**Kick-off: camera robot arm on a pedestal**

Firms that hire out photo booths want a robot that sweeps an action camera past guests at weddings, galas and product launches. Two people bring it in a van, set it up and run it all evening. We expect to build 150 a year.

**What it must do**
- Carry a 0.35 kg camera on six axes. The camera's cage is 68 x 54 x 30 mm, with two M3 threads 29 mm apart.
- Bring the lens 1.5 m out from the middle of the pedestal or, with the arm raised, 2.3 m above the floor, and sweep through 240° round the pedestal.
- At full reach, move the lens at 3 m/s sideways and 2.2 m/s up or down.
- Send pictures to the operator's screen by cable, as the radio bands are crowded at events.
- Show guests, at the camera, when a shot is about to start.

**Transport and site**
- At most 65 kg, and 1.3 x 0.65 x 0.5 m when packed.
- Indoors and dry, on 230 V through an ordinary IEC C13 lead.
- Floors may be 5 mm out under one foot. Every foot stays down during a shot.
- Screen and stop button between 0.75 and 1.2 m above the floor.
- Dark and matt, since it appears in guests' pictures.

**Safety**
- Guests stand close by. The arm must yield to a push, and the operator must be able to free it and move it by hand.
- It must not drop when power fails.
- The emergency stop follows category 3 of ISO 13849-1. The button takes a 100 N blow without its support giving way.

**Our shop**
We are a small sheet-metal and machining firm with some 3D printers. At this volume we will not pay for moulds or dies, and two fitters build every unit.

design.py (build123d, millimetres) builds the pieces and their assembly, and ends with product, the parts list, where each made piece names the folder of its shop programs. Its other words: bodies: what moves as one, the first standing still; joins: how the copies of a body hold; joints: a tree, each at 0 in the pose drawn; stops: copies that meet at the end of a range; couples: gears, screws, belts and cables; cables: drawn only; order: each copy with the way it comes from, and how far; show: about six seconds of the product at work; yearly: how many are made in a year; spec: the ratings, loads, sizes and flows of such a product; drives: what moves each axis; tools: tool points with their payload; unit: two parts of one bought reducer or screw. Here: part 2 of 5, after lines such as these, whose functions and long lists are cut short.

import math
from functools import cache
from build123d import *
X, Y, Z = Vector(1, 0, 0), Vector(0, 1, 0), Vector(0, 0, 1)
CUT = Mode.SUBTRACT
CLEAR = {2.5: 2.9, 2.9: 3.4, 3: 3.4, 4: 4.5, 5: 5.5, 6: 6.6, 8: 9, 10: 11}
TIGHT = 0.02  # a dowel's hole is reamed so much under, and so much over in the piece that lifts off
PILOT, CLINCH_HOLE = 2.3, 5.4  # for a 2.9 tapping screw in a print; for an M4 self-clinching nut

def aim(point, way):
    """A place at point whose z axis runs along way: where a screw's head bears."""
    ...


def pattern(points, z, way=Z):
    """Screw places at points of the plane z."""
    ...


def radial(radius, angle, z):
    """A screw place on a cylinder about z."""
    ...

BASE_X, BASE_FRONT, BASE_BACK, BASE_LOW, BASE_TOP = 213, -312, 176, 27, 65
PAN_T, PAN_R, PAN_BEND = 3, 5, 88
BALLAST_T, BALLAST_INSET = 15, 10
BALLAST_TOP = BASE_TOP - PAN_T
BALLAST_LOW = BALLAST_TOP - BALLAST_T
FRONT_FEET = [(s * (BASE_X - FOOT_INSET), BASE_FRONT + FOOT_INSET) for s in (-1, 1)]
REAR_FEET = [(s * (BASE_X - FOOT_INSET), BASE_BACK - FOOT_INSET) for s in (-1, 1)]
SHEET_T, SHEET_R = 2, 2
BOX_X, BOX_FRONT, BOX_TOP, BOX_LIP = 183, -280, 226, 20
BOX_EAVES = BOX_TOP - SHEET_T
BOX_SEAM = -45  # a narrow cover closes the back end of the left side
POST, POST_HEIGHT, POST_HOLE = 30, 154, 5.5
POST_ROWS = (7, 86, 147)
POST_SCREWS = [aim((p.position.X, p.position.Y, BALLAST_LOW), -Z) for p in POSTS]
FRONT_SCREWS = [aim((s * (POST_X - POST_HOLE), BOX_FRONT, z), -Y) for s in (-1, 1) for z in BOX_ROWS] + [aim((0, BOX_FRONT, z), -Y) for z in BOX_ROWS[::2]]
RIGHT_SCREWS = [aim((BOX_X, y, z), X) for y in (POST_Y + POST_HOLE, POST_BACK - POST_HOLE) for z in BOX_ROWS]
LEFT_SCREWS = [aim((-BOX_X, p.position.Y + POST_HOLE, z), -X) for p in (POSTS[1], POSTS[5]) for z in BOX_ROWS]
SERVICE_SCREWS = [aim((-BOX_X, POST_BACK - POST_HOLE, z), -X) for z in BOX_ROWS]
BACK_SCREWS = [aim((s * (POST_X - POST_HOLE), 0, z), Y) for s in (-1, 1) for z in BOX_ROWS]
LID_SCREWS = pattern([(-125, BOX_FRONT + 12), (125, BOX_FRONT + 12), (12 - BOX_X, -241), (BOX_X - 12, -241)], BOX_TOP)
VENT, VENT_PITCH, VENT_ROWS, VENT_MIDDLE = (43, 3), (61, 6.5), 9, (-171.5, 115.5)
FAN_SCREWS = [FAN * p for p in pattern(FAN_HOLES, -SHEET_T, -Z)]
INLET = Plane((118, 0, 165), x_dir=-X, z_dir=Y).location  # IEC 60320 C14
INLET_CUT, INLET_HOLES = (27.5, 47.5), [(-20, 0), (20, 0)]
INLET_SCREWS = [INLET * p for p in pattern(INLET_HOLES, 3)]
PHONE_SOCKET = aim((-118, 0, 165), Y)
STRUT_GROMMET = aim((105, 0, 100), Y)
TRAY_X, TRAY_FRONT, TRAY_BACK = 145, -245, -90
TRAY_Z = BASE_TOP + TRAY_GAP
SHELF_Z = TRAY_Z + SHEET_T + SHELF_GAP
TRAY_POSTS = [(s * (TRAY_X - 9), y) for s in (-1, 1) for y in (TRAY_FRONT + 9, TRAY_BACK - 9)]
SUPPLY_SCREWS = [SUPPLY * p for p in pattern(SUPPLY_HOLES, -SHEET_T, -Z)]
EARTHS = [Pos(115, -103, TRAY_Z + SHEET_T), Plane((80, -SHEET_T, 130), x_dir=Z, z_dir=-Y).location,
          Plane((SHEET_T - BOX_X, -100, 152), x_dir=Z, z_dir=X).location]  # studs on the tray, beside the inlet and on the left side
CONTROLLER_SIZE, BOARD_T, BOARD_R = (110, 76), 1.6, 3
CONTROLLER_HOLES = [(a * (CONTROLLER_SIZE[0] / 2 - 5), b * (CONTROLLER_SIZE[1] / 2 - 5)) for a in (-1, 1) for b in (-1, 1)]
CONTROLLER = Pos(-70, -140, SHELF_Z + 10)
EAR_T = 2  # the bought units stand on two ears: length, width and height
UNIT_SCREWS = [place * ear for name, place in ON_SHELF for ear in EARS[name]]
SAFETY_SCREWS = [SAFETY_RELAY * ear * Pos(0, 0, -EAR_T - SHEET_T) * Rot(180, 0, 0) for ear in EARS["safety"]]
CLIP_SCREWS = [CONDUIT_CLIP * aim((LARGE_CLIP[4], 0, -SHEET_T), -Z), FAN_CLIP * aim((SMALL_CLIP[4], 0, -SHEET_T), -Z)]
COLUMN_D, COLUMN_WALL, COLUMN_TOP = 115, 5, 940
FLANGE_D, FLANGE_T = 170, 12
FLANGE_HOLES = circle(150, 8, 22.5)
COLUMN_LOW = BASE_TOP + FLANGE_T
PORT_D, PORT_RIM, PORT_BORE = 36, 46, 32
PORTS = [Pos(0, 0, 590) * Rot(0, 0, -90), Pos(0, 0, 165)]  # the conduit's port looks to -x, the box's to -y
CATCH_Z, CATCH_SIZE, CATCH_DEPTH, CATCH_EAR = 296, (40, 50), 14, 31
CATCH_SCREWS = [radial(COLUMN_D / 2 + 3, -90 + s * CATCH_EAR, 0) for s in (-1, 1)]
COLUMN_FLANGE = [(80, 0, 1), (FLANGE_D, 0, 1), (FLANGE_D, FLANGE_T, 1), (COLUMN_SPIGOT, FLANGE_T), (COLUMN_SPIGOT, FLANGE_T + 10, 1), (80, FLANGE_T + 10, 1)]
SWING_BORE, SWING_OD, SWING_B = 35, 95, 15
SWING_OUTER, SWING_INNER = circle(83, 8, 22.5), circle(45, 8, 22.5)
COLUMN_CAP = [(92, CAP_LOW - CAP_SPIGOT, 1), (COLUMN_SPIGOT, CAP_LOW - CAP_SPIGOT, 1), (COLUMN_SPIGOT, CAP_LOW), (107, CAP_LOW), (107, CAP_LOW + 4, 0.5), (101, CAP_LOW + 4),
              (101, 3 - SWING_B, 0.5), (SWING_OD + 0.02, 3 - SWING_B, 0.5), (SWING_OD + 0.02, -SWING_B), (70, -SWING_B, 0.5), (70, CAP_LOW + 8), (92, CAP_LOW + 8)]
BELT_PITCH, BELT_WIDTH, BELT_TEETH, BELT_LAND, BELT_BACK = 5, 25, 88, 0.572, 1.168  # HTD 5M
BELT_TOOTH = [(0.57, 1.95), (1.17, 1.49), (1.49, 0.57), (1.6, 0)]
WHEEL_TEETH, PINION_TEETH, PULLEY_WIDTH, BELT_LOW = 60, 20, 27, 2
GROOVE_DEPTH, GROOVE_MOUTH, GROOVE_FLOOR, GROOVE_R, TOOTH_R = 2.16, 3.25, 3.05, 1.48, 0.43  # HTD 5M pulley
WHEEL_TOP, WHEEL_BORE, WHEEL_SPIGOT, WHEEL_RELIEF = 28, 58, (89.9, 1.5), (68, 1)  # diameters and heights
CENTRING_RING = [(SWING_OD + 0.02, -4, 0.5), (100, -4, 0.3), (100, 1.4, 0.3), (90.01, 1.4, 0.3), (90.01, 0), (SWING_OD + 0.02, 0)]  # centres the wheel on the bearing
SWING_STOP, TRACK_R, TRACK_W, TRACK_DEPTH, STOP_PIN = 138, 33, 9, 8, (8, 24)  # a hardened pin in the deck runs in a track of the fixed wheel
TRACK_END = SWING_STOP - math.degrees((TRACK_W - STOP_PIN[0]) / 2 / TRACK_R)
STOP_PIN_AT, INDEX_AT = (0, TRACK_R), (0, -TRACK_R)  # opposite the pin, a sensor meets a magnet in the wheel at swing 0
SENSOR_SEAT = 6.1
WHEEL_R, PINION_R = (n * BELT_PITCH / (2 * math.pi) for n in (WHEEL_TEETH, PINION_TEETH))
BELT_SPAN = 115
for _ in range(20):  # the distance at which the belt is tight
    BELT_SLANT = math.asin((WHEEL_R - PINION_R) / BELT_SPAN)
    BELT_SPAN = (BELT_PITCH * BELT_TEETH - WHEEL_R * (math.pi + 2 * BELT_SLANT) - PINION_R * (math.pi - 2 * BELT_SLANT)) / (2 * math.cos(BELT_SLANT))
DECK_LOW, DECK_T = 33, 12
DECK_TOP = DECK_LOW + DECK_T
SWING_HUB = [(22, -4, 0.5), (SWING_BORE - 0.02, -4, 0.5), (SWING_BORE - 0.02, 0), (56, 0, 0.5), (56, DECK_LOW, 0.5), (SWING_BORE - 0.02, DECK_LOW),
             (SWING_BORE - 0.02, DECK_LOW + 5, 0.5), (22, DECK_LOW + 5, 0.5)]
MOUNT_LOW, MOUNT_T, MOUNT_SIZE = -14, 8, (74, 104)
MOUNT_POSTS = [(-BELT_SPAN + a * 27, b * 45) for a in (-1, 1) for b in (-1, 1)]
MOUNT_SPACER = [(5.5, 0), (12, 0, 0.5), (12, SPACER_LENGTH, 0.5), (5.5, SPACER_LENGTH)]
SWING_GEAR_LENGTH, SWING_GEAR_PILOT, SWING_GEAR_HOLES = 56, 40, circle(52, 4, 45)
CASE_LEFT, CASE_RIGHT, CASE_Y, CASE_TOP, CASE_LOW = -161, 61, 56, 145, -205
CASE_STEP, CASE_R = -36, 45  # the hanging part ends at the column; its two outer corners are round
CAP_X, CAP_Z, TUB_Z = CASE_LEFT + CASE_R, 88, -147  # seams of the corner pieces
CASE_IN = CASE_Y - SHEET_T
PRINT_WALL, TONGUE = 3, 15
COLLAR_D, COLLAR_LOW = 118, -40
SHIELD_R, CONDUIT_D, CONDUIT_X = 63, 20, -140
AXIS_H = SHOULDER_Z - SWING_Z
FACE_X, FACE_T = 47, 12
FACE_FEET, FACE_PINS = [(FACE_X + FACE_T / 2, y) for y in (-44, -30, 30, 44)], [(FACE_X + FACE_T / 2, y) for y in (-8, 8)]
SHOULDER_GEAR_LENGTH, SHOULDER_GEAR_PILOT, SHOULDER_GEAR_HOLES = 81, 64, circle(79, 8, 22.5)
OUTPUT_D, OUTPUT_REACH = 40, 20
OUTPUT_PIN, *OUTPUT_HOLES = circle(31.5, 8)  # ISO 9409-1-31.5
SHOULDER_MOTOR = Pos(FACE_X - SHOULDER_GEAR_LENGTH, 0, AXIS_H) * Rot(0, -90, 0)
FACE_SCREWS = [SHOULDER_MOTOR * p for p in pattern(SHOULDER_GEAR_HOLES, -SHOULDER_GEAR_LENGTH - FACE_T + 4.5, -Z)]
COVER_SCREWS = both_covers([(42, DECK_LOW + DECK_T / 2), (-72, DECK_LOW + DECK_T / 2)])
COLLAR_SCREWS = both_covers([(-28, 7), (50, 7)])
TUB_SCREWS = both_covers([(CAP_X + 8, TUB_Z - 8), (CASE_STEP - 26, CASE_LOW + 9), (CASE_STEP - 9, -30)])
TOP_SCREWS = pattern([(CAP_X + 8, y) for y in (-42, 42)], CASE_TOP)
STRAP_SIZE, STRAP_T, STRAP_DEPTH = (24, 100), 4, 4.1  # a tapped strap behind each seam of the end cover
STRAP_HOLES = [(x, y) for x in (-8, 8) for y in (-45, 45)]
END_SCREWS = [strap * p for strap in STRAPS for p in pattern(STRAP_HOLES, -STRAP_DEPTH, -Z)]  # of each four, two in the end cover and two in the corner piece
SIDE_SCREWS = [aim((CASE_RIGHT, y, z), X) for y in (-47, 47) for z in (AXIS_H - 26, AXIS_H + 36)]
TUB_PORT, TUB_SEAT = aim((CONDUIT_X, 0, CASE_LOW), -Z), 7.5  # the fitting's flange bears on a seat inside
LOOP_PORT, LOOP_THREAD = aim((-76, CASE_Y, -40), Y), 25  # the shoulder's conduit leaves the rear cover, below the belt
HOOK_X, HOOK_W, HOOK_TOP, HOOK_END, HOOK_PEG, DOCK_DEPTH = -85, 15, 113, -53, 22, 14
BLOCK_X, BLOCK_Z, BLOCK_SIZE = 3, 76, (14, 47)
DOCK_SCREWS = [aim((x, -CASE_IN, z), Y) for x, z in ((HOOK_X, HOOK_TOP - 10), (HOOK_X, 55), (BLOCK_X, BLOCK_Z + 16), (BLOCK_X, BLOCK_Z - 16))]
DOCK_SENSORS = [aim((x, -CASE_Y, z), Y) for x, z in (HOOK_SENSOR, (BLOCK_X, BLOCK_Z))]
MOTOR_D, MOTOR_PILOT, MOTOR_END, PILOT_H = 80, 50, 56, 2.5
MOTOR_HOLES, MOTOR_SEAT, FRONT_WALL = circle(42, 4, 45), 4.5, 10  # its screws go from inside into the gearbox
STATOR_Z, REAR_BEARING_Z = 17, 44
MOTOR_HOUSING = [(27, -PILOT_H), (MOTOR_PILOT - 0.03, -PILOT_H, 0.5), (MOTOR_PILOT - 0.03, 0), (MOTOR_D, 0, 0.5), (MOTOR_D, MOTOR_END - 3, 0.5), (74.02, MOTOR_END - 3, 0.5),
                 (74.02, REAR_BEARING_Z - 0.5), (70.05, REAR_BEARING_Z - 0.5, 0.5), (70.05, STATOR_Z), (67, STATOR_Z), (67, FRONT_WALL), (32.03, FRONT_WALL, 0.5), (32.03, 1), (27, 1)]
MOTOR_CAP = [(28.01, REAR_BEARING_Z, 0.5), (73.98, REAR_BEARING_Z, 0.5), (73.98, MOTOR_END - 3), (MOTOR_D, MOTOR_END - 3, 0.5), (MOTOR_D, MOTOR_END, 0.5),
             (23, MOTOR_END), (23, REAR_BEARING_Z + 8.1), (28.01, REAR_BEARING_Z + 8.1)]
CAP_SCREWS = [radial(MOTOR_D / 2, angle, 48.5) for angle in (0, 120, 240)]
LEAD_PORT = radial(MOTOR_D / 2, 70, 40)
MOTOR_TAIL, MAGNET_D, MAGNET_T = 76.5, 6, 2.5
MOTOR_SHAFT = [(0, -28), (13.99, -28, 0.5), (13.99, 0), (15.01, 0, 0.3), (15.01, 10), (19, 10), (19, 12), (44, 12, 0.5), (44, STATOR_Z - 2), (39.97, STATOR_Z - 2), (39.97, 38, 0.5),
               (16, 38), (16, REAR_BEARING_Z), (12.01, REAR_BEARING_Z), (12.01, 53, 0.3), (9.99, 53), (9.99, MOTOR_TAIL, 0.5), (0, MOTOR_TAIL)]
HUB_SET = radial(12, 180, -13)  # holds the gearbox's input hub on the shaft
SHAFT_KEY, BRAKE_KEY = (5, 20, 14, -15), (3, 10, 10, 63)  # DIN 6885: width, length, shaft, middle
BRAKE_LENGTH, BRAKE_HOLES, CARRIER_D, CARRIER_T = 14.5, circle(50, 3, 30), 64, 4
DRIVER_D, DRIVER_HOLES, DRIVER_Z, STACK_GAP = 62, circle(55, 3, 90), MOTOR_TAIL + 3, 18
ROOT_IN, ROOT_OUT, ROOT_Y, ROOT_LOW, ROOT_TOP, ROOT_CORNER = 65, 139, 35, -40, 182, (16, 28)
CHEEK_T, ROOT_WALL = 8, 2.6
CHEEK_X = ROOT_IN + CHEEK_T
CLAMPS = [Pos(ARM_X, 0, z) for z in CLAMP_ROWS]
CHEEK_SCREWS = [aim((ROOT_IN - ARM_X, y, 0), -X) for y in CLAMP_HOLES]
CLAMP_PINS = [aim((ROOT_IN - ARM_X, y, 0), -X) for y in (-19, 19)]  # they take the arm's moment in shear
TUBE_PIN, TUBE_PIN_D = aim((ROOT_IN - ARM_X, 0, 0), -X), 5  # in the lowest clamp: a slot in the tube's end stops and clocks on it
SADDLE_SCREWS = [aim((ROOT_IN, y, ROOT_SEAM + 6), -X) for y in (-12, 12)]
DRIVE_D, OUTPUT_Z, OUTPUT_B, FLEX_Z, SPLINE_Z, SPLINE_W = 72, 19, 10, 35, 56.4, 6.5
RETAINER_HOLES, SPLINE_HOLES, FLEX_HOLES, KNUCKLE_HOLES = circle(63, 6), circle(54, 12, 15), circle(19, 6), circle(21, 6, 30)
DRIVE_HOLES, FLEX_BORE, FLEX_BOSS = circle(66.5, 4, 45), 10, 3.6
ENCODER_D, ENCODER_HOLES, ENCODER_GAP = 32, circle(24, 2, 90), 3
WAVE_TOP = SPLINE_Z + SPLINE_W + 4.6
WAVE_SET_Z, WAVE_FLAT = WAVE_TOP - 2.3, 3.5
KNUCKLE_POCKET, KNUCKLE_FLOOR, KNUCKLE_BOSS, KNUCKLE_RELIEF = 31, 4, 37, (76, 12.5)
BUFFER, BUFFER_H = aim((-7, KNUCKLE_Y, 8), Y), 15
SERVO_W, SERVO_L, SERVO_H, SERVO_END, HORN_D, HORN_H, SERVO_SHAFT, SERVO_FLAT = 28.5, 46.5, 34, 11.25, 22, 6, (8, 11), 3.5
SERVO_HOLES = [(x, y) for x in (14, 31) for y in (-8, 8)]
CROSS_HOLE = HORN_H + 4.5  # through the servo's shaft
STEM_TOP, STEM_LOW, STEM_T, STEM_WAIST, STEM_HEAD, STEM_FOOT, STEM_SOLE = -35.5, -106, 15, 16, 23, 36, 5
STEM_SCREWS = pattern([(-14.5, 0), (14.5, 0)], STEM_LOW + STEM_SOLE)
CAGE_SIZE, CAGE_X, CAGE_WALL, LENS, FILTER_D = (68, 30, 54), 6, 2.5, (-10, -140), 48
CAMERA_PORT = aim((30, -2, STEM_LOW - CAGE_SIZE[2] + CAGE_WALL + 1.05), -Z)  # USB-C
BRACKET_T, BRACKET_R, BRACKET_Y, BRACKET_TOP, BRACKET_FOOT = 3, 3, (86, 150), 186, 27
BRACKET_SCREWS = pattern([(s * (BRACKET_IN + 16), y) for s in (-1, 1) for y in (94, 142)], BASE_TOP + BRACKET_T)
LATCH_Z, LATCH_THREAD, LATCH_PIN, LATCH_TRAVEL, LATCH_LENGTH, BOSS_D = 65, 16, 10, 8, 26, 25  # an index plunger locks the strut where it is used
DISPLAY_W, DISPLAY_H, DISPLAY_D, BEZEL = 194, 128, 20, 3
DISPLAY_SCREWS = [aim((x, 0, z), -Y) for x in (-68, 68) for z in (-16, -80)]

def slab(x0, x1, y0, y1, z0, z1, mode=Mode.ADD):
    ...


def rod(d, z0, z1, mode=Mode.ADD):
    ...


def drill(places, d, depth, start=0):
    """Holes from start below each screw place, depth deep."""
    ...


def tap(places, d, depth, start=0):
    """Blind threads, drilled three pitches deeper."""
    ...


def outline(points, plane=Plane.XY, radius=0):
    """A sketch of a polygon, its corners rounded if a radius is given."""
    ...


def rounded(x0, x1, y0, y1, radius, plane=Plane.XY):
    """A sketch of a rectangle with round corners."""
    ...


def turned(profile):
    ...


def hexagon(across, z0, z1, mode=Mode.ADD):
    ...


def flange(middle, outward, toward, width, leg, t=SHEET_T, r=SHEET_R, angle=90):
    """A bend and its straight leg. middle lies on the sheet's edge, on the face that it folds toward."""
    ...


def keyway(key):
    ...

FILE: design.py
def make_tub_connector():
    with BuildPart() as fitting:
        turned([(CONDUIT_D - 3, -TUB_SEAT - 2), (25.8, -TUB_SEAT - 2), (25.8, -TUB_SEAT), (23, -TUB_SEAT), (23, 1.5, 0.5), (CONDUIT_D + 0.4, 1.5), (CONDUIT_D + 0.4, -TUB_SEAT), (CONDUIT_D - 3, -TUB_SEAT)])
    return fitting.part


def make_port_grommet():
    """Rubber: it takes the column's curve."""
    with BuildPart() as grommet:
        rod(COLUMN_D + 4, -PORT_RIM, PORT_RIM)
        rod(COLUMN_D - 2 * COLUMN_WALL - 3, -PORT_RIM, PORT_RIM, CUT)
        with Locations(aim((0, 0, 0), -Y)):
            rod(PORT_RIM, 30, 70, Mode.INTERSECT)
            rod(PORT_BORE, 30, 70, CUT)
        with BuildPart(mode=CUT):
            rod(COLUMN_D, -PORT_RIM, PORT_RIM)
            rod(COLUMN_D - 2 * COLUMN_WALL, -PORT_RIM, PORT_RIM, CUT)
            with Locations(aim((0, 0, 0), -Y)):
                rod(PORT_D, 30, 70, CUT)
    return grommet.part


def make_ring_terminal():
    with BuildPart() as terminal:
        rod(8, 0, 0.8)
        slab(-14, 0, -2, 2, 0, 0.8)
        slab(-16, -7, -2.5, 2.5, 0, 4)
        Hole(2.15)
    return terminal.part


def make_stator(od, stack, ends, gap, bore, rim):
    with BuildPart() as stator:
        turned([(gap, 0), (od, 0), (od, stack), (gap, stack)])
        with PolarLocations(gap / 2, 18):
            slab(-1.2, 1.2, -0.6, 0.6, 0, stack, CUT)
    return stator.part


def make_windings(od, stack, ends, gap, bore, rim):
    inside, outside = gap + 2.6, od - 2 * rim
    with BuildPart() as windings:
        turned([(inside, 0), (outside, 0), (outside, -ends, 1.2), (inside, -ends, 1.2)])
        turned([(inside, stack), (outside, stack), (outside, stack + ends, 1.2), (inside, stack + ends, 1.2)])
        with PolarLocations((inside + outside) / 4, 18), Locations((0, 0, -ends), (0, 0, stack + ends)):
            Box(outside - inside, 0.9, 1.5 * ends, mode=CUT)
    return windings.part


def make_rotor(od, stack, ends, gap, bore, rim):
    outside = gap - 1.2
    with BuildPart() as rotor:
        turned([(bore, -2), (outside, -2), (outside, stack + 2), (bore, stack + 2)])
        with PolarLocations(outside / 2, 20):
            slab(-2.5, 1, -0.25, 0.25, -2, stack + 2, CUT)
    return rotor.part


def gearbox_input_flange():
    """The face that both gearboxes show to the motor."""
    rod(MOTOR_D, -8, -0.2)
    rod(MOTOR_PILOT + 5, -12, -8)
    rod(MOTOR_PILOT, -PILOT_H, 0, CUT)
    rod(24.4, -12, 0, CUT)
    drill(pattern(MOTOR_HOLES, -PILOT_H), 4, 8)
    drill([HUB_SET], 5, 22, -22)


def make_gearbox_input():
    with BuildPart() as hub:
        turned([(14, -3.5, 0.5), (24, -3.5), (24, -32), (12, -32), (12, -44), (0, -44), (0, -29), (14, -29)])
        slab(0, 9.3, -2.5, 2.5, -29, -3.5, CUT)
        drill([HUB_SET], 4, 6)
    return hub.part


def make_swing_gearbox():
    face = -SWING_GEAR_LENGTH
    with BuildPart() as case:
        turned([(44, -8), (60, -8), (60, face, 0.5), (SWING_GEAR_PILOT - 0.02, face), (SWING_GEAR_PILOT - 0.02, face - 3, 0.5), (17.1, face - 3), (17.1, face + 5), (44, face + 5)])
        gearbox_input_flange()
        drill(pattern(SWING_GEAR_HOLES, face, -Z), 5, 10)
    return case.part


PINION_SEAT = MOUNT_LOW - SWING_GEAR_LENGTH + 0.5  # along the swing motor
PINION_END = PINION_SEAT - PULLEY_WIDTH - 3
PINION_KEY = (5, 22, 14, (PINION_SEAT + PINION_END) / 2)


def make_swing_output():
    with BuildPart() as carrier:
        turned([(12.2, -32.5), (43.6, -32.5), (43.6, 5.1 - SWING_GEAR_LENGTH), (17, 5.1 - SWING_GEAR_LENGTH), (17, PINION_SEAT), (14, PINION_SEAT), (14, PINION_END + 0.3, 0.5),
                (5, PINION_END + 0.3), (5, PINION_END + 14), (0, PINION_END + 14), (0, -44.2), (12.2, -44.2)])
        keyway(PINION_KEY)
    return carrier.part


def make_shoulder_gearbox():
    face = -SHOULDER_GEAR_LENGTH
    with BuildPart() as case:
        turned([(54, -8), (64, -8), (64, face + 7), (86, face + 7), (86, face), (SHOULDER_GEAR_PILOT - 0.02, face), (SHOULDER_GEAR_PILOT - 0.02, face - 8, 0.5),
                (OUTPUT_D + 0.1, face - 8), (OUTPUT_D + 0.1, face - 3), (54, face - 3)])
        gearbox_input_flange()
        drill(pattern(SHOULDER_GEAR_HOLES, face, -Z), 4, 7)
    return case.part


def make_shoulder_output():
    face = -SHOULDER_GEAR_LENGTH - OUTPUT_REACH
    with BuildPart() as carrier:
        turned([(12.2, -32.5), (53.8, -32.5), (53.8, -SHOULDER_GEAR_LENGTH - 2.9), (OUTPUT_D, -SHOULDER_GEAR_LENGTH - 2.9), (OUTPUT_D, face, 0.3), (20, face), (20, face + 8), (0, face + 8), (0, -44.2), (12.2, -44.2)])
        drill(pattern(OUTPUT_HOLES, face, -Z), 5, 11)
        drill(pattern([OUTPUT_PIN], face, -Z), 5, 6)
    return carrier.part


def pulley_section(teeth, pitch_radius, z):
    tip = pitch_radius - BELT_LAND
    floor, mouth = tip - GROOVE_DEPTH, (GROOVE_MOUTH + (GROOVE_MOUTH - GROOVE_FLOOR) / GROOVE_DEPTH) / 2
    with BuildSketch() as groove:
        Polygon((floor, -GROOVE_FLOOR / 2), (tip + 1, -mouth), (tip + 1, mouth), (floor, GROOVE_FLOOR / 2), align=None)
        fillet(groove.vertices().group_by(Axis.X)[0], GROOVE_R)
    with BuildSketch(Plane.XY.offset(z)) as section:
        Circle(tip)
        with PolarLocations(0, teeth):
            add(groove.sketch, mode=CUT)
        fillet(section.vertices().filter_by(lambda v: math.hypot(v.X, v.Y) > tip - 0.01), TOOTH_R)
    return section.sketch


def make_swing_pinion():
    with BuildPart() as pinion:
        extrude(pulley_section(PINION_TEETH, PINION_R, PINION_END + 1.5), PULLEY_WIDTH)
        rod(36, PINION_SEAT - 1.5, PINION_SEAT)
        rod(36, PINION_END, PINION_END + 1.5)
        rod(14, PINION_END, PINION_SEAT, CUT)
        slab(0, 9.3, -2.5, 2.5, PINION_END, PINION_SEAT, CUT)
    return pinion.part


def on_belt(s, h):
    """The point s along the belt and h outside its pitch line; the wheel is at the origin, the pinion on -x."""
    a, run = BELT_SLANT, BELT_SPAN * math.cos(BELT_SLANT)
    s %= BELT_PITCH * BELT_TEETH
    if s > BELT_PITCH * BELT_TEETH / 2:
        x, y = on_belt(-s, h)
        return x, -y
    wrap = WHEEL_R * (math.pi / 2 + a)
    if s < wrap + run:
        turn, on = min(s, wrap) / WHEEL_R, max(s - wrap, 0)
        return (WHEEL_R + h) * math.cos(turn) - on * math.sin(turn), (WHEEL_R + h) * math.sin(turn) + on * math.cos(turn)
    turn = math.pi / 2 + a + (s - wrap - run) / PINION_R
    return (PINION_R + h) * math.cos(turn) - BELT_SPAN, (PINION_R + h) * math.sin(turn)


def make_swing_belt():
    tooth = [(-u, depth) for u, depth in BELT_TOOTH[::-1]] + BELT_TOOTH
    wrap, run = WHEEL_R * (math.pi / 2 + BELT_SLANT), BELT_SPAN * math.cos(BELT_SLANT)
    a, b, c, d = (on_belt(s, BELT_BACK) for s in (wrap, wrap + run, -wrap - run, -wrap))
    with BuildPart() as belt:
        with BuildSketch():
            with BuildLine():
                Line(a, b)
                ThreePointArc(b, (-BELT_SPAN - PINION_R - BELT_BACK, 0), c)
                Line(c, d)
                ThreePointArc(d, (WHEEL_R + BELT_BACK, 0), a)
            make_face()
            Polygon(*[on_belt(k * BELT_PITCH + u, -BELT_LAND - depth) for k in range(BELT_TEETH) for u, depth in tooth], align=None, mode=CUT)
        extrude(amount=BELT_WIDTH)
    return belt.part


def make_brake(d, length, key, holes, sink=0, tapped=()):
    # Flange, armature, springs and coil body are drawn as one, released
    bore = key[2] + 8
    with BuildPart() as brake:
        turned([(bore, 0), (d, 0), (d, length, 0.5), (bore, length), (bore, 4.9), (d - 13, 4.9), (d - 13, 2), (bore, 2)])
        drill(pattern(holes, length), CLEAR[3], length)
        if sink:
            drill(pattern(holes, length), 6.2, sink)
            drill(pattern(tapped, length), 2.5, 5)
    return brake.part


def make_brake_disc(d, length, key):
    width, _, shaft, _ = key
    with BuildPart() as disc:
        turned([(shaft, 2.2), (d - 14, 2.2), (d - 14, 4.7), (shaft + 7, 4.7), (shaft + 7, length - 2), (shaft, length - 2)])
        slab(0, shaft / 2 + 0.4 * width + 0.2, -width / 2, width / 2, 0, length, CUT)
    return disc.part


def make_encoder():
    with BuildPart() as encoder:
        rod(ENCODER_D, 0, BOARD_T)
        slab(-2.5, 2.5, -2.2, 2.2, -1, 0)  # angle sensor, facing the magnet
        slab(10, 14.5, -4.5, 4.5, -2.8, 0)  # keyed socket
        drill(pattern(ENCODER_HOLES, BOARD_T), 2.7, BOARD_T)
    return encoder.part


def make_driver():
    with BuildPart() as driver:
        rod(DRIVER_D, 0, BOARD_T)
        slab(-2.5, 2.5, -2.2, 2.2, -1, 0)  # angle sensor, facing the magnet
        slab(-5, 5, -5, 5, BOARD_T, 3)  # processor
        with Locations((0, -15, 0)), GridLocations(7, 7, 3, 2):
            slab(-2.5, 2.5, -3, 3, BOARD_T, 2.7)  # bridge
        with Locations((0, 14, 0)), GridLocations(8, 0, 3, 1):
            rod(6.3, BOARD_T, 7.6)
        with Locations((19, 3, 0), (-19, 3, 0)):
            slab(-4, 4, -8, 8, BOARD_T, 7.6)  # keyed sockets: supply and bus, motor
        drill(pattern(DRIVER_HOLES, BOARD_T), 3.2, BOARD_T)
    return driver.part


WAVE_PITCH = 43.18  # size 17; the fine teeth are drawn as smooth faces


def make_circular_spline():
    with BuildPart() as ring:
        turned([(1.002 * WAVE_PITCH, 0), (60, 0, 0.5), (60, SPLINE_W, 0.5), (1.002 * WAVE_PITCH, SPLINE_W)])
        drill(pattern(SPLINE_HOLES, SPLINE_W), 3.5, SPLINE_W)
    return ring.part


def make_flexspline():
    d, low = 0.993 * WAVE_PITCH, FLEX_Z - SPLINE_Z
    with BuildPart() as cup:
        turned([(FLEX_BORE, low), (27.2, low), (27.2, low + 0.3), (d - 0.5, low + 0.3, 1.8), (d - 0.5, -0.5), (d, 0), (d, SPLINE_W), (d - 1.55, SPLINE_W), (d - 1.55, low + 0.8, 1.6), (27.2, low + 0.8), (27.2, low + FLEX_BOSS), (FLEX_BORE, low + FLEX_BOSS)])
        drill(pattern(FLEX_HOLES, low + FLEX_BOSS), CLEAR[5], FLEX_BOSS)
    return cup.part


def make_wave_generator():
    top = WAVE_TOP - SPLINE_Z
    with BuildPart() as plug:
        turned([(8, 0), (41, 0), (41, 6.2), (37.8, 6.2), (37.8, 3.2), (33, 3.2), (33, 6.2), (18.8, 6.2), (18.8, top), (8, top)])
        with Locations((0, 0, SPLINE_W / 2)), PolarLocations(17.7, 23):
            Sphere(1.5)
        drill([radial(9.4, 0, WAVE_SET_Z - SPLINE_Z)], 3, 9.4)
    return plug.part


def make_servo():
    """Its output face lies on z = 0, and the case runs toward +x."""
    with BuildPart() as case:
        extrude(rounded(-SERVO_END, SERVO_L - SERVO_END, -SERVO_W / 2, SERVO_W / 2, 3), -SERVO_H)
        chamfer(case.edges().group_by(Axis.Z)[0] + case.edges().group_by(Axis.Z)[-1], 0.8)
        rod(12.1, -8.1, 0, CUT)
        drill(pattern(SERVO_HOLES, 0) + pattern(SERVO_HOLES, -SERVO_H, -Z), 2.5, 6)
    return case.part


def make_servo_shaft():
    d, length = SERVO_SHAFT
    with BuildPart() as shaft:
        turned([(0, -8), (12, -8), (12, 0.3), (HORN_D, 0.3), (HORN_D, HORN_H, 0.5), (d, HORN_H), (d, HORN_H + length, 0.5), (0, HORN_H + length)])
        slab(-d, d, -d, -SERVO_FLAT, HORN_H + 1, HORN_H + length, CUT)
        drill([aim((d, 0, CROSS_HOLE), X)], 3, 2 * d)
    return shaft.part


def make_panel_body(d, rim, depth):
    """A threaded panel switch or socket, with its solder tags."""
    with BuildPart() as body:
        turned([(d - 4, 1.5), (rim, 1.5, 0.5), (rim, 0), (d, 0), (d, -9), (d - 1.5, -9), (d - 1.5, -depth), (0, -depth), (0, -5), (d - 4, -5)])
        with Locations((-2.5, 0), (2.5, 0)):
            slab(-0.3, 0.3, -1.4, 1.4, -depth - 4, -depth)
    return body.part


def make_button(stem, d, low, top):
    with BuildPart() as button:
        rod(d, low, top)
        fillet(button.edges().sort_by(Axis.Z)[-1], min(d, top - low) * 0.45)
        rod(stem - 0.1, -1, low)
    return button.part


def make_buffer():
    with BuildPart() as buffer:
        turned([(0, -6), (4, -6), (4, 0), (12, 0), (11, BUFFER_H, 1.5), (0, BUFFER_H)])
    return buffer.part


def make_hole_plug():
    with BuildPart() as cap:
        turned([(0, 0), (KNUCKLE_POCKET, 0, 0.4), (KNUCKLE_POCKET, 3), (KNUCKLE_POCKET + 0.6, 3.3), (KNUCKLE_POCKET, 6), (KNUCKLE_POCKET, 8, 0.6), (KNUCKLE_POCKET - 4, 8), (KNUCKLE_POCKET - 4, 1.8), (0, 1.8)])
    return cap.part


def make_thumb_screw():
    with BuildPart() as screw:
        turned([(0, -6), (4, -6, 0.5), (4, 0), (7, 0), (7, 3), (12, 3, 0.5), (12, 7, 0.5), (0, 7)])
        with PolarLocations(6.2, 18):
            rod(1.2, 3, 7, CUT)
    return screw.part


def make_latch_body():
    with BuildPart() as body:
        turned([(0, -LATCH_LENGTH), (LATCH_THREAD, -LATCH_LENGTH, 0.9), (LATCH_THREAD, 0), (0, 0)])
        hexagon(19, 0, 8)
        Hole(LATCH_PIN / 2 + 0.03)
    return body.part


def make_latch_pin():
    # Its spring lies inside the body and is left out
    tip = -LATCH_LENGTH - LATCH_TRAVEL
    with BuildPart() as pin:
        turned([(0, tip), (LATCH_PIN, tip, 0.8), (LATCH_PIN, 8.3), (19, 8.3), (20, 17), (31, 26), (29, 33), (16, 37.3), (0, 37.3)])
    return pin.part


CAGE_FACE = lambda y: Plane((0, y, 0), x_dir=X, z_dir=-Y)


def cage_outline(inset, y):
    width, _, height = CAGE_SIZE
    return rounded(CAGE_X - width / 2 + inset, CAGE_X + width / 2 - inset, STEM_LOW - height + inset, STEM_LOW - inset, max(7 - inset, 2), CAGE_FACE(y))


def make_cage():
    front, back = -CAGE_SIZE[1] / 2 - 1, CAGE_SIZE[1] / 2 - 3
    side = CAGE_X + CAGE_SIZE[0] / 2
    with BuildPart() as cage:
        extrude(cage_outline(0, back), back - front)
        chamfer(cage.faces().sort_by(Axis.Y)[0].edges(), 1)
        extrude(cage_outline(CAGE_WALL + 1, back), back - front - 2, mode=CUT)
        extrude(cage_outline(6, back), back - front, mode=CUT)
        with Locations(aim((LENS[0], front, LENS[1]), -Y)):
            rod(FILTER_D - 4, -2, 5)
            rod(FILTER_D, 5, 14)
            rod(FILTER_D - 8, -2, 14, CUT)
            rod(FILTER_D - 3, 11, 14, CUT)
        slab(side - 4, side, -8, 4, STEM_LOW - 44, STEM_LOW - 10, CUT)  # window for the camera's door
        with Locations(Pos(CAMERA_PORT.position)):
            slab(-4, 4, -7, 7, -CAGE_WALL - 2, 3, CUT)  # and for its plug
        drill(STEM_SCREWS, 3, STEM_SOLE + CAGE_WALL + 2)
    return cage.part


def make_cage_door():
    back, side = CAGE_SIZE[1] / 2 - 3, CAGE_X + CAGE_SIZE[0] / 2
    with BuildPart() as door:
        extrude(cage_outline(0, back + 3), 3)
        extrude(cage_outline(7, back + 3), 3, mode=CUT)
        slab(side, side + 2, back - 7, back + 3, STEM_LOW - 42, STEM_LOW - 12)  # latch
    return door.part


def make_filter():
    with BuildPart() as glass:
        with Locations(aim((LENS[0], -CAGE_SIZE[1] / 2 - 1, LENS[1]), -Y)):
            rod(FILTER_D - 3, 11, 13.5)
    return glass.part


def make_camera():
    front, back = 1 - CAGE_SIZE[1] / 2, CAGE_SIZE[1] / 2 - 3
    with BuildPart() as camera:
        extrude(cage_outline(CAGE_WALL + 1.05, back), back - front)
        with Locations(aim((LENS[0], front, LENS[1]), -Y)):
            rod(28, 0, 8)
        extrude(rounded(16, 32, STEM_LOW - 42, STEM_LOW - 14, 2, CAGE_FACE(front)), -0.5, mode=CUT)  # front screen
        extrude(plug_section(8.34, 2.56), -6.8, mode=CUT)
    return camera.part


def plug_section(width, height):
    return rounded(-height / 2, height / 2, -width / 2, width / 2, height / 2 - 0.1, Plane(CAMERA_PORT.position, x_dir=X, z_dir=-Z))


def make_camera_plug():
    with BuildPart() as plug:
        extrude(plug_section(8.25, 2.4), -6.65)
        extrude(plug_section(12, 6.4), 18)
        chamfer(plug.faces().sort_by(Axis.Z)[0].edges(), 1)
    return plug.part


def make_touch_display():
    with BuildPart() as display:
        extrude(rounded(-DISPLAY_W / 2 - 2, DISPLAY_W / 2 + 2, -DISPLAY_H - 2, 2, 3, CAGE_FACE(DISPLAY_D + BEZEL)), BEZEL)
        slab(-86, 86, DISPLAY_D + BEZEL - 0.3, DISPLAY_D + BEZEL, 12 - DISPLAY_H, -12, CUT)
        slab(-90, 90, 12, DISPLAY_D, 7 - DISPLAY_H, -7)
        slab(-45, 45, 8, 12, -118, -70)  # its computer
        with Locations(*DISPLAY_SCREWS):
            rod(7, -SHEET_T, -12)
        drill(DISPLAY_SCREWS, 3, 8, SHEET_T)
    return display.part


# ================================================================ base and box
def make_base_pan():
    flat = PAN_T + PAN_R + 1  # from the outer edge to the start of a bend
    half_x, half_y, middle = BASE_X - flat, (BASE_BACK - BASE_FRONT) / 2 - flat, (BASE_BACK + BASE_FRONT) / 2
    with BuildPart() as pan:
        slab(-half_x, half_x, middle - half_y, middle + half_y, BALLAST_TOP, BASE_TOP)
        for out, reach, half in ((X, half_x, half_y), (-X, half_x, half_y), (Y, half_y, half_x), (-Y, half_y, half_x)):
            edge, along = Vector(0, middle, BALLAST_TOP) + out * reach, Z.cross(out)
            with BuildPart():
                flange(edge, out, -Z, 2 * (half + PAN_R - 0.8), BALLAST_TOP - PAN_R - BASE_LOW, PAN_T, PAN_R, PAN_BEND)
                for end in (along, -along):  # a relief at each end of the bend
                    with Locations(Plane(edge - Z * PAN_R, x_dir=out, z_dir=Z.rotate(Axis((0, 0, 0), along), -28)).location * Pos(0, end.dot(along) * (half + 4.5), 0)):
                        slab(-4, 12, -5, 5, 0, 12, CUT)
        for points, d in ((REAR_FEET, 10), (FLANGE_HOLES, 8), (TRAY_POSTS, 4)):
            drill(pattern(points, BASE_TOP), CLEAR[d], PAN_T)
        drill(POST_SCREWS, CLEAR[6], PAN_T, BALLAST_T)
        drill(BRACKET_SCREWS, CLEAR[6], PAN_T, BRACKET_T)
    return pan.part


def make_ballast():
    with BuildPart() as ballast:
        extrude(rounded(BALLAST_INSET - BASE_X, BASE_X - BALLAST_INSET, BASE_FRONT + BALLAST_INSET, BASE_BACK - BALLAST_INSET, 8, Plane.XY.offset(BALLAST_LOW)), BALLAST_T)
        for points, d in ((FRONT_FEET + REAR_FEET, 10), (FLANGE_HOLES, 8), (TRAY_POSTS, 4)):
            drill(pattern(points, BALLAST_TOP), d, BALLAST_T)
        drill(POST_SCREWS, CLEAR[6], BALLAST_T)
        drill(BRACKET_SCREWS, 6, BALLAST_T, BRACKET_T + PAN_T)
    return ballast.part


def make_box_post():
    with BuildPart() as post:
        slab(-POST / 2, POST / 2, -POST / 2, POST / 2, 0, POST_HEIGHT)
        tap([aim((0, 0, 0), -Z)], 6, 15)
        tap([aim((-POST_HOLE, -POST / 2, z), -Y) for z in POST_ROWS] + [aim((POST / 2, POST_HOLE, z), X) for z in POST_ROWS], 4, 9.5)
    return post.part


BEND_ZONE = SHEET_T + SHEET_R


def make_box_front():
    with BuildPart() as front:
        slab(-BOX_X, BOX_X, BOX_FRONT, BOX_FRONT + SHEET_T, BASE_TOP, BOX_EAVES - BEND_ZONE)
        flange(Vector(0, BOX_FRONT + SHEET_T, BOX_EAVES - BEND_ZONE), Z, Y, 2 * BOX_X, BOX_LIP - BEND_ZONE)
        drill(FRONT_SCREWS, CLEAR[4], SHEET_T)
        drill(LID_SCREWS[:2], CLINCH_HOLE, SHEET_T, SHEET_T)
    return front.part


def box_side(side, back, screws):
    """A vented side from the front panel to back; its lip carries the lid."""
    front, inside = BOX_FRONT + SHEET_T + 0.2, side * (BOX_X - SHEET_T)
    lip = BOX_FRONT + BOX_LIP + 1
    slab(inside, side * BOX_X, front, back, BASE_TOP, BOX_EAVES - BEND_ZONE)
    flange(Vector(inside, (lip + back) / 2, BOX_EAVES - BEND_ZONE), Z, -X * side, back - lip, BOX_LIP - BEND_ZONE)
    with BuildSketch(Plane.YZ.offset(inside)) as vents:
        with Locations(VENT_MIDDLE), GridLocations(*VENT_PITCH, 3, VENT_ROWS):
            SlotOverall(*VENT)
    extrude(vents.sketch, side * SHEET_T, mode=CUT)
    drill(screws, CLEAR[4], SHEET_T)
    drill([LID_SCREWS[2 + (side > 0)]], CLINCH_HOLE, SHEET_T, SHEET_T)


def make_box_right():
    with BuildPart() as side:
        box_side(1, -SHEET_T - 0.2, RIGHT_SCREWS + SAFETY_SCREWS)
    return side.part


def make_box_left():
    with BuildPart() as side:
        box_side(-1, BOX_SEAM, LEFT_SCREWS + FAN_SCREWS + CLIP_SCREWS[1:] + EARTHS[2:])
    return side.part

def make_service_cover():
    with BuildPart() as cover:
        slab(-BOX_X, SHEET_T - BOX_X, BOX_SEAM + 0.5, -SHEET_T - 0.2, BASE_TOP, BOX_EAVES - 0.2)
        drill(SERVICE_SCREWS, CLEAR[4], SHEET_T)
    return cover.part


def box_back(side):
    """A back panel between the column and the box's side; its top turns outward as a ledge."""
    near, notch, top = side * (COLUMN_D / 2 + 2), side * (FLANGE_D / 2 + 2), BOX_TOP + SHEET_T - BEND_ZONE
    far, step = side * BOX_X, COLUMN_LOW + 8
    extrude(outline([(notch, BASE_TOP), (far, BASE_TOP), (far, top), (near, top), (near, step), (notch, step)], Plane.XZ), SHEET_T, dir=-Y)
    flange(Vector((near + far) / 2 - side * 3, 0, top), Z, Y, abs(far - near) - 6, BOX_LIP - BEND_ZONE)
    drill(BACK_SCREWS[3:] if side > 0 else BACK_SCREWS[:3], CLEAR[4], SHEET_T)


def make_box_back_right():
    with BuildPart() as back:
        box_back(1)
        extrude(rounded(-INLET_CUT[0] / 2, INLET_CUT[0] / 2, -INLET_CUT[1] / 2, INLET_CUT[1] / 2, 2, Plane(INLET)), -SHEET_T, mode=CUT)
        drill(INLET_SCREWS, CLEAR[3], SHEET_T, 3)
        drill([STRUT_GROMMET], 14, SHEET_T)
        drill(EARTHS[1:2], CLEAR[4], SHEET_T)
    return back.part


def make_box_back_left():
    with BuildPart() as back:
        box_back(-1)
        drill([PHONE_SOCKET], 22, SHEET_T)
    return back.part


def make_box_lid():
    with BuildPart() as lid:
        extrude(rounded(-BOX_X, BOX_X, BOX_FRONT, -SHEET_T - 0.3, 2, Plane.XY.offset(BOX_EAVES)), SHEET_T)
        rod(COLUMN_D + 2, BOX_EAVES, BOX_TOP, CUT)
        drill(LID_SCREWS, CLEAR[4], SHEET_T)
    return lid.part


def tray_plate(z):
    extrude(rounded(-TRAY_X, TRAY_X, TRAY_FRONT, TRAY_BACK, 5, Plane.XY.offset(z)), SHEET_T)
    drill(pattern(TRAY_POSTS, z + SHEET_T), CLEAR[4], SHEET_T)


def make_tray():
    with BuildPart() as tray:
        tray_plate(TRAY_Z)
        drill(SUPPLY_SCREWS, CLEAR[4], SHEET_T)
        drill(EARTHS[:1], CLEAR[4], SHEET_T)
    return tray.part


def make_shelf():
    with BuildPart() as shelf:
        tray_plate(SHELF_Z)
        drill(UNIT_SCREWS, CLINCH_HOLE, SHEET_T, EAR_T)
        drill(CLIP_SCREWS[:1], CLEAR[5], SHEET_T)
        drill([CONTROLLER * p for p in pattern(CONTROLLER_HOLES, -10, -Z)], 4.2, SHEET_T)
        extrude(rounded(110, 134, -200, -130, 6, Plane.XY.offset(SHELF_Z)), SHEET_T, mode=CUT)  # the supply's wires come up here
    return shelf.part


def circuit_board(size, holes, d):
    extrude(rounded(-size[0] / 2, size[0] / 2, -size[1] / 2, size[1] / 2, BOARD_R), BOARD_T)
    drill(pattern(holes, BOARD_T), d, BOARD_T)


def make_controller_board():
    with BuildPart() as board:
        circuit_board(CONTROLLER_SIZE, CONTROLLER_HOLES, 3.2)
    return board.part


# ================================================================ column
def make_column():
    with BuildPart() as column:
        rod(COLUMN_D, COLUMN_LOW, COLUMN_TOP)
        rod(COLUMN_D - 2 * COLUMN_WALL, COLUMN_LOW, COLUMN_TOP, CUT)
        drill([port * aim((0, -COLUMN_D / 2, 0), -Y) for port in PORTS], PORT_D, 15)
        drill([Pos(0, 0, CATCH_Z) * p for p in CATCH_SCREWS], 4, 12)
    return column.part


def make_column_flange():
    with BuildPart() as part:
        turned(COLUMN_FLANGE)
        drill(pattern(FLANGE_HOLES, FLANGE_T), CLEAR[8], FLANGE_T)
    return part.part


def make_column_cap():
    with BuildPart() as cap:
        turned(COLUMN_CAP)
        tap(pattern(SWING_OUTER, -SWING_B), 4, 10)
    return cap.part


def make_catch():
    """The buffer of the folded forearm lies in its slot."""
    (width, height), face = CATCH_SIZE, -COLUMN_D / 2
    with BuildPart() as catch:
        extrude(rounded(-width / 2, width / 2, -height / 2, height / 2, 9, Plane.XZ.offset(48)), 14 - face - 48)
        fillet(catch.faces().sort_by(Axis.Y)[0].edges(), 5)
        extrude(rounded(-8, 8, 10 - height / 2, height, 7, Plane.XZ.offset(4 - face)), CATCH_DEPTH, mode=CUT)
        for screw, end in zip(CATCH_SCREWS, (1, -1)):
            ear = Plane(screw.position, x_dir=Z.cross(Plane(screw).z_dir) * end, z_dir=Plane(screw).z_dir)
            extrude(rounded(-6.5, 18, -6.5, 6.5, 6, ear), -8)
        rod(COLUMN_D, -height, height, CUT)
        drill(CATCH_SCREWS, CLEAR[4], 5)
    return catch.part


# ================================================================ swing joint and shoulder frame
def make_swing_wheel():
    with BuildPart() as wheel:
        extrude(pulley_section(WHEEL_TEETH, WHEEL_R, WHEEL_SPIGOT[1]), WHEEL_TOP - WHEEL_SPIGOT[1])
        rod(WHEEL_SPIGOT[0], 0, WHEEL_SPIGOT[1])
        rod(WHEEL_BORE, 0, WHEEL_TOP, CUT)
        rod(WHEEL_RELIEF[0], 0, WHEEL_RELIEF[1], CUT)  # clears the bearing's inner ring
        with BuildSketch(Plane.XY.offset(WHEEL_TOP)):
            SlotArc(CenterArc((0, 0), TRACK_R, 90 - TRACK_END, 2 * TRACK_END, mode=Mode.PRIVATE), TRACK_W)
        extrude(amount=-TRACK_DEPTH, mode=CUT)
        drill(pattern(SWING_OUTER, WHEEL_TOP), CLEAR[4], WHEEL_TOP)
        drill(pattern([INDEX_AT], WHEEL_TOP), MAGNET_D + 0.1, MAGNET_T)
    return wheel.part


def make_centring_ring():
    with BuildPart() as ring:
        turned(CENTRING_RING)
    return ring.part


def make_swing_hub():
    with BuildPart() as hub:
        turned(SWING_HUB)
        drill(pattern(SWING_INNER, DECK_LOW), CLEAR[4], DECK_LOW)
    return hub.part


DECK_LEFT, DECK_WINDOW, DECK_SLOT = -152, (-96, -44, 34), (11.5, 5.5)


def make_deck():
    with BuildPart() as deck:
        extrude(rounded(DECK_LEFT, FACE_X + FACE_T, -CASE_IN, CASE_IN, 2, Plane.XY.offset(DECK_LOW)), DECK_T)
        extrude(rounded(*DECK_WINDOW[:2], -DECK_WINDOW[2], DECK_WINDOW[2], 8, Plane.XY.offset(DECK_LOW)), DECK_T, mode=CUT)  # cables pass here
        with BuildSketch(Plane.XY.offset(DECK_LOW)):  # the swing drive slides in these to tighten its belt
            with Locations(*MOUNT_POSTS):
                SlotOverall(*DECK_SLOT)
        extrude(amount=DECK_T, mode=CUT)
        for points, d in (([(0, 0)], SWING_BORE), ([(-BELT_SPAN, 0)], 24), (SWING_INNER, CLEAR[4]), (FACE_FEET, CLEAR[5]), (FACE_PINS, 4),
                          ([STOP_PIN_AT], STOP_PIN[0] - TIGHT), ([INDEX_AT], SENSOR_SEAT)):
            drill(pattern(points, DECK_TOP), d, DECK_T)
        tap(COVER_SCREWS, 3, 7.5, SHEET_T)
    return deck.part


def make_face_plate():
    top = CASE_TOP - SHEET_T
    with BuildPart() as plate:
        with BuildSketch(Plane.YZ.offset(FACE_X)) as shape:
            with Locations((0, (DECK_TOP + top) / 2)):
                Rectangle(2 * CASE_IN, top - DECK_TOP)
            fillet(shape.vertices().group_by(Axis.Y)[-1], 4)
            with Locations((0, AXIS_H)):
                Circle(SHOULDER_GEAR_PILOT / 2, mode=CUT)
        extrude(amount=FACE_T)
        drill(FACE_SCREWS, CLEAR[4], FACE_T)
        drill(FACE_SCREWS, 8, 4.5, -4.5)
        drill(SIDE_SCREWS, 3, FACE_T, SHEET_T)
        tap(pattern(FACE_FEET, DECK_TOP, -Z), 5, 14.5)
        drill(pattern(FACE_PINS, DECK_TOP, -Z), 4 - TIGHT, 10)
    return plate.part


def make_swing_mount():
    width, depth = MOUNT_SIZE
    with BuildPart() as mount:
        extrude(rounded(-BELT_SPAN - width / 2, width / 2 - BELT_SPAN, -depth / 2, depth / 2, 6, Plane.XY.offset(MOUNT_LOW)), MOUNT_T)
        drill(pattern(MOUNT_POSTS, MOUNT_LOW + MOUNT_T), 5, MOUNT_T)
        with Locations((-BELT_SPAN, 0, MOUNT_LOW + MOUNT_T)):
            drill(pattern([(0, 0)], 0), SWING_GEAR_PILOT, MOUNT_T)
            drill(pattern(SWING_GEAR_HOLES, 0), CLEAR[5], MOUNT_T)
    return mount.part


def make_mount_spacer():
    with BuildPart() as spacer:
        turned(MOUNT_SPACER)
    return spacer.part


def make_motor_housing():
    with BuildPart() as housing:
        turned(MOTOR_HOUSING)
        drill(pattern(MOTOR_HOLES, FRONT_WALL), CLEAR[4], FRONT_WALL + PILOT_H)
        drill(pattern(MOTOR_HOLES, FRONT_WALL), 7.5, FRONT_WALL - MOTOR_SEAT)
        drill(CAP_SCREWS, CLEAR[3], 7)
        drill([LEAD_PORT], 6, 7)
    return housing.part


def make_motor_cap():
    with BuildPart() as cap:
        turned(MOTOR_CAP)
        tap(CAP_SCREWS, 3, 8.6, 2.9)
        drill(pattern(BRAKE_HOLES, MOTOR_END), 3, MOTOR_END - REAR_BEARING_Z)
    return cap.part


def make_motor_shaft():
    with BuildPart() as shaft:
        turned(MOTOR_SHAFT)
        keyway(SHAFT_KEY)
        keyway(BRAKE_KEY)
        drill([Pos(0, 0, MOTOR_TAIL)], MAGNET_D + 0.1, 1.5)
    return shaft.part


def make_driver_carrier():
    with BuildPart() as carrier:
        rod(CARRIER_D, 0, CARRIER_T)
        for points, d in (([(0, 0)], 30), (BRAKE_HOLES, CLEAR[3]), (DRIVER_HOLES, 3)):
            drill(pattern(points, CARRIER_T), d, CARRIER_T)
    return carrier.part


# ================================================================ covers of the shoulder housing
def case_cover(side, top):
    """The L-shaped plate of the front (side -1) or the rear."""
    left = CASE_LEFT + SHEET_T
    corners = [(left, TUB_Z), (CAP_X, TUB_Z), (CAP_X, CASE_LOW), (CASE_STEP, CASE_LOW), (CASE_STEP, 0), (CASE_RIGHT, 0), (CASE_RIGHT, top), (CAP_X, top), (CAP_X, CAP_Z), (left, CAP_Z)]
    extrude(outline(corners, Plane.XZ.offset(-side * CASE_IN)), SHEET_T, dir=Y * side)
    drill([p for p in COVER_SCREWS + COLLAR_SCREWS + TUB_SCREWS if p.position.Y * side > 0], CLEAR[3], SHEET_T)


def make_front_cover():
    with BuildPart() as cover:
        case_cover(-1, CASE_TOP - BEND_ZONE)
        flange(Vector((CAP_X + CASE_RIGHT) / 2, -CASE_IN, CASE_TOP - BEND_ZONE), Z, Y, CASE_RIGHT - CAP_X, 2 * CASE_Y - BEND_ZONE)
        drill(TOP_SCREWS + DOCK_SCREWS, CLEAR[3], SHEET_T)
        drill(DOCK_SENSORS, 7, SHEET_T, -SHEET_T)
    return cover.part


def make_rear_cover():
    with BuildPart() as cover:
        case_cover(1, CASE_TOP - SHEET_T - 0.2)
        drill([LOOP_PORT], LOOP_THREAD, SHEET_T)
    return cover.part


def make_end_cover():
    with BuildPart() as cover:
        slab(CASE_LEFT, CASE_LEFT + SHEET_T, -CASE_Y, CASE_Y, TUB_Z, CAP_Z)
        drill(END_SCREWS[:2] + END_SCREWS[4:6], CLEAR[3], SHEET_T)
    return cover.part


def make_end_strap():
    width, length = STRAP_SIZE
    with BuildPart() as strap:
        extrude(rounded(-width / 2, width / 2, -length / 2, length / 2, 2), STRAP_T)
        drill(pattern(STRAP_HOLES, STRAP_T), 3, STRAP_T)
    return strap.part


def make_side_cover():
    with BuildPart() as cover:
        extrude(rounded(0.2 - CASE_IN, CASE_IN - 0.2, 0.2, CASE_TOP - SHEET_T - 0.2, 2, Plane.YZ.offset(CASE_RIGHT - SHEET_T)), SHEET_T)
        drill([aim((CASE_RIGHT, 0, AXIS_H), X)], OUTPUT_D + 4, SHEET_T)
        drill(SIDE_SCREWS, CLEAR[3], SHEET_T)
    return cover.part


def case_corner(up, inset, x1, z1):
    """The housing's round top (up 1) or bottom corner, inset from its skin, as far as x1 and z1. A crescent is pared off each edge."""
    z0 = CASE_TOP if up > 0 else CASE_LOW
    with BuildPart() as corner:
        with BuildSketch(Plane.XZ) as shape:
            with Locations(((CASE_LEFT + inset + x1) / 2, (z0 - up * inset + z1) / 2)):
                Rectangle(x1 - CASE_LEFT - inset, abs(z0 - z1) - inset)
            fillet(shape.vertices().group_by(Axis.X)[0].sort_by(Axis.Y)[-1 if up > 0 else 0], CASE_R - inset - 0.5)
        extrude(amount=CASE_Y - inset, both=True)
        reach, half = 74 - 1.4 * inset, CASE_Y + 1
        centre = Plane((CAP_X + 25, 0, z0 - up * (CASE_R + 25)), x_dir=Vector(-1, 0, up).rotate(Axis.Y, -up * 30), z_dir=Y * up)
        for s in (-1, 1):
            paring = outline([(reach - 1, s * half), (reach + 14, s * half), (reach + 14, s * (half - 15))], Plane(centre.origin, x_dir=centre.x_dir, z_dir=centre.x_dir.cross(Y)))
            revolve(paring, Axis(centre.origin, centre.z_dir), 60, mode=CUT)
    return corner.part


def screw_bosses(places, depth=9):
    """Blocks behind a cover for its tapping screws."""
    with Locations(*places):
        slab(-5, 5, -5, 5, -SHEET_T - 0.1, -SHEET_T - depth)


def make_corner_cap():
    lining = SHEET_T + 0.1
    with BuildPart() as cap:
        add(case_corner(1, 0, CAP_X - 0.2, CAP_Z + 0.2))
        add(case_corner(1, lining, CAP_X + TONGUE, CAP_Z - TONGUE))
        add(case_corner(1, lining + 2, CAP_X + TONGUE + 1, CAP_Z - TONGUE - 1), mode=CUT)
        screw_bosses(TOP_SCREWS)
        slab(CAP_X - 0.2, CAP_X + 20, -CASE_Y, 2 - CASE_IN, CASE_TOP - BEND_ZONE, CASE_TOP, CUT)  # clears the front cover's bend
        drill(TOP_SCREWS, PILOT, 12)
        drill(END_SCREWS[:4], CLEAR[3], STRAP_DEPTH)
    return cap.part


def make_tub():
    """The housing's floor and lower corner, with the shield that faces the column."""
    lining = SHEET_T + 0.1
    with BuildPart() as tub:
        add(case_corner(-1, 0, CAP_X - 0.2, TUB_Z - 0.2))
        add(case_corner(-1, lining, CASE_STEP, TUB_Z + TONGUE))
        slab(CAP_X - 1, CASE_STEP, lining - CASE_Y, CASE_Y - lining, CASE_LOW, CASE_LOW + PRINT_WALL)
        with Locations((CONDUIT_X, 0, 0)):
            rod(CONDUIT_D + 10, CASE_LOW, CASE_LOW + 26)
        add(case_corner(-1, lining + 2, CASE_STEP + 1, TUB_Z + TONGUE + 1), mode=CUT)
        with BuildPart():
            rod(2 * (SHIELD_R + 2.4), CASE_LOW, -2)
            slab(-80, CASE_STEP, lining - CASE_Y, CASE_Y - lining, CASE_LOW, 0, Mode.INTERSECT)
        screw_bosses(TUB_SCREWS)
        rod(2 * SHIELD_R, CASE_LOW, 0, CUT)
        drill([TUB_PORT], CONDUIT_D + 3.3, TUB_SEAT)
        drill([TUB_PORT], CONDUIT_D + 6.2, 30, TUB_SEAT)
        drill(TUB_SCREWS, PILOT, 12)
        drill(END_SCREWS[4:], CLEAR[3], STRAP_DEPTH)
    return tub.part


def make_collar():
    """Blends the square housing into the round column."""
    def blend(inset):
        r = COLLAR_D / 2 - inset
        return [rounded(-r, r, -r, r, r - 0.2, Plane.XY.offset(COLLAR_LOW)), rounded(inset - CASE_RIGHT, CASE_RIGHT - inset, inset - CASE_Y, CASE_Y - inset, 2, Plane.XY.offset(-0.2))]

    with BuildPart() as collar:
        loft(blend(0), ruled=True)
        loft(blend(2.6), ruled=True, mode=CUT)
        for screw in COLLAR_SCREWS:  # lugs behind the covers, on 45 degree brackets
            x, s = screw.position.X, math.copysign(1, screw.position.Y)
            lug = [(s * (CASE_IN - 0.1), 12), (s * (CASE_IN - 7.5), 12), (s * (CASE_IN - 7.5), -1), (s * (CASE_IN - 0.1), -8.5)]
            extrude(outline(lug, Plane.YZ.offset(x)), 5, both=True)
        slab(-80, CASE_STEP + 0.2, -80, 80, COLLAR_LOW, 20, CUT)
        drill(COLLAR_SCREWS, PILOT, 12)
    return collar.part


DOCK_FACE = Plane.XZ.offset(CASE_Y)


def make_dock_hook():
    left, right = HOOK_X - HOOK_W / 2, HOOK_X + HOOK_W / 2
    with BuildPart() as hook:
        with BuildSketch(DOCK_FACE) as shape:
            with BuildLine():
                Polyline((left, HOOK_PEG), (right, HOOK_PEG), (right, HOOK_TOP - HOOK_W), (HOOK_END, HOOK_TOP - HOOK_W), (HOOK_END, HOOK_TOP), (left, HOOK_TOP), close=True)
            make_face()
            fillet(shape.vertices().group_by(Axis.Y)[-1].sort_by(Axis.X)[0], 14)
            fillet(shape.vertices().filter_by(lambda v: v.X > right - 0.1 and v.Y > HOOK_PEG + 1), 6)
        extrude(amount=DOCK_DEPTH)
        chamfer(hook.faces().sort_by(Axis.Y)[0].edges(), 2)
        slab(left, right, -CASE_Y - DOCK_DEPTH, 3 - CASE_Y - DOCK_DEPTH, 63, 65, CUT)
        with BuildPart() as peg:
            extrude(rounded(left - 0.5, right + 0.5, HOOK_PEG - 9, HOOK_PEG + 9, 7, DOCK_FACE), DOCK_DEPTH + 10)
            fillet(peg.faces().sort_by(Axis.Y)[0].edges(), 3)
        drill(DOCK_SCREWS[:2], PILOT, 9, SHEET_T)
        drill(DOCK_SENSORS[:1], SENSOR_SEAT, 12)
    return hook.part


def make_dock_block():
    width, height = BLOCK_SIZE
    with BuildPart() as block:
        extrude(rounded(BLOCK_X - width / 2, BLOCK_X + width / 2, BLOCK_Z - height / 2, BLOCK_Z + height / 2, 6, DOCK_FACE), DOCK_DEPTH)
        chamfer(block.faces().sort_by(Axis.Y)[0].edges(), 1.5)
        drill(DOCK_SCREWS[2:], PILOT, 9, SHEET_T)
        drill(DOCK_SENSORS[1:], SENSOR_SEAT, 12)
    return block.part


# ================================================================ upper arm
OUTPUT = Pos(SHOULDER_MOTOR.position.X, 0, 0) * Rot(0, -90, 0)  # the shoulder's gearbox output, on the upper arm
OUTPUT_SCREWS = [OUTPUT * p for p in pattern(OUTPUT_HOLES, SHOULDER_MOTOR.position.X - CHEEK_X, -Z)]
OUTPUT_DOWEL = OUTPUT * aim((*OUTPUT_PIN, SHOULDER_MOTOR.position.X - CHEEK_X), -Z)


def root_outline(inset, x):
    y, low, top = ROOT_Y - inset, ROOT_LOW + inset, ROOT_TOP - inset
    with BuildSketch(Plane.YZ.offset(x)) as shape:
        with BuildLine():
            Polyline((-y, low), (y, low), (y, top - ROOT_CORNER[1]), (y - ROOT_CORNER[0], top), (ROOT_CORNER[0] - y, top), (-y, top - ROOT_CORNER[1]), close=True)
        make_face()
        fillet(shape.vertices().filter_by(lambda v: v.Y > 0), 16 - inset)
        fillet(shape.vertices().filter_by(lambda v: v.Y < 0), 3 - inset / 2)
    return shape.sketch


def make_root_cheek():
    with BuildPart() as cheek:
        extrude(root_outline(0, ROOT_IN), CHEEK_T)
        drill([aim((ROOT_IN, 0, 0), -X)], OUTPUT_D + 0.02, FACE_X + OUTPUT_REACH - ROOT_IN)
        drill(OUTPUT_SCREWS, CLEAR[5], CHEEK_T)
        drill([OUTPUT_DOWEL], 5 - TIGHT, CHEEK_T)
        drill([clamp * p for clamp in CLAMPS for p in CHEEK_SCREWS], CLEAR[4], CHEEK_T)
        drill([clamp * p for clamp in CLAMPS for p in CLAMP_PINS], 4 - TIGHT, CHEEK_T)
        drill([CLAMPS[0] * TUBE_PIN], TUBE_PIN_D - TIGHT, CHEEK_T)
        drill(SADDLE_SCREWS, CLEAR[2.9], CHEEK_T)
    return cheek.part
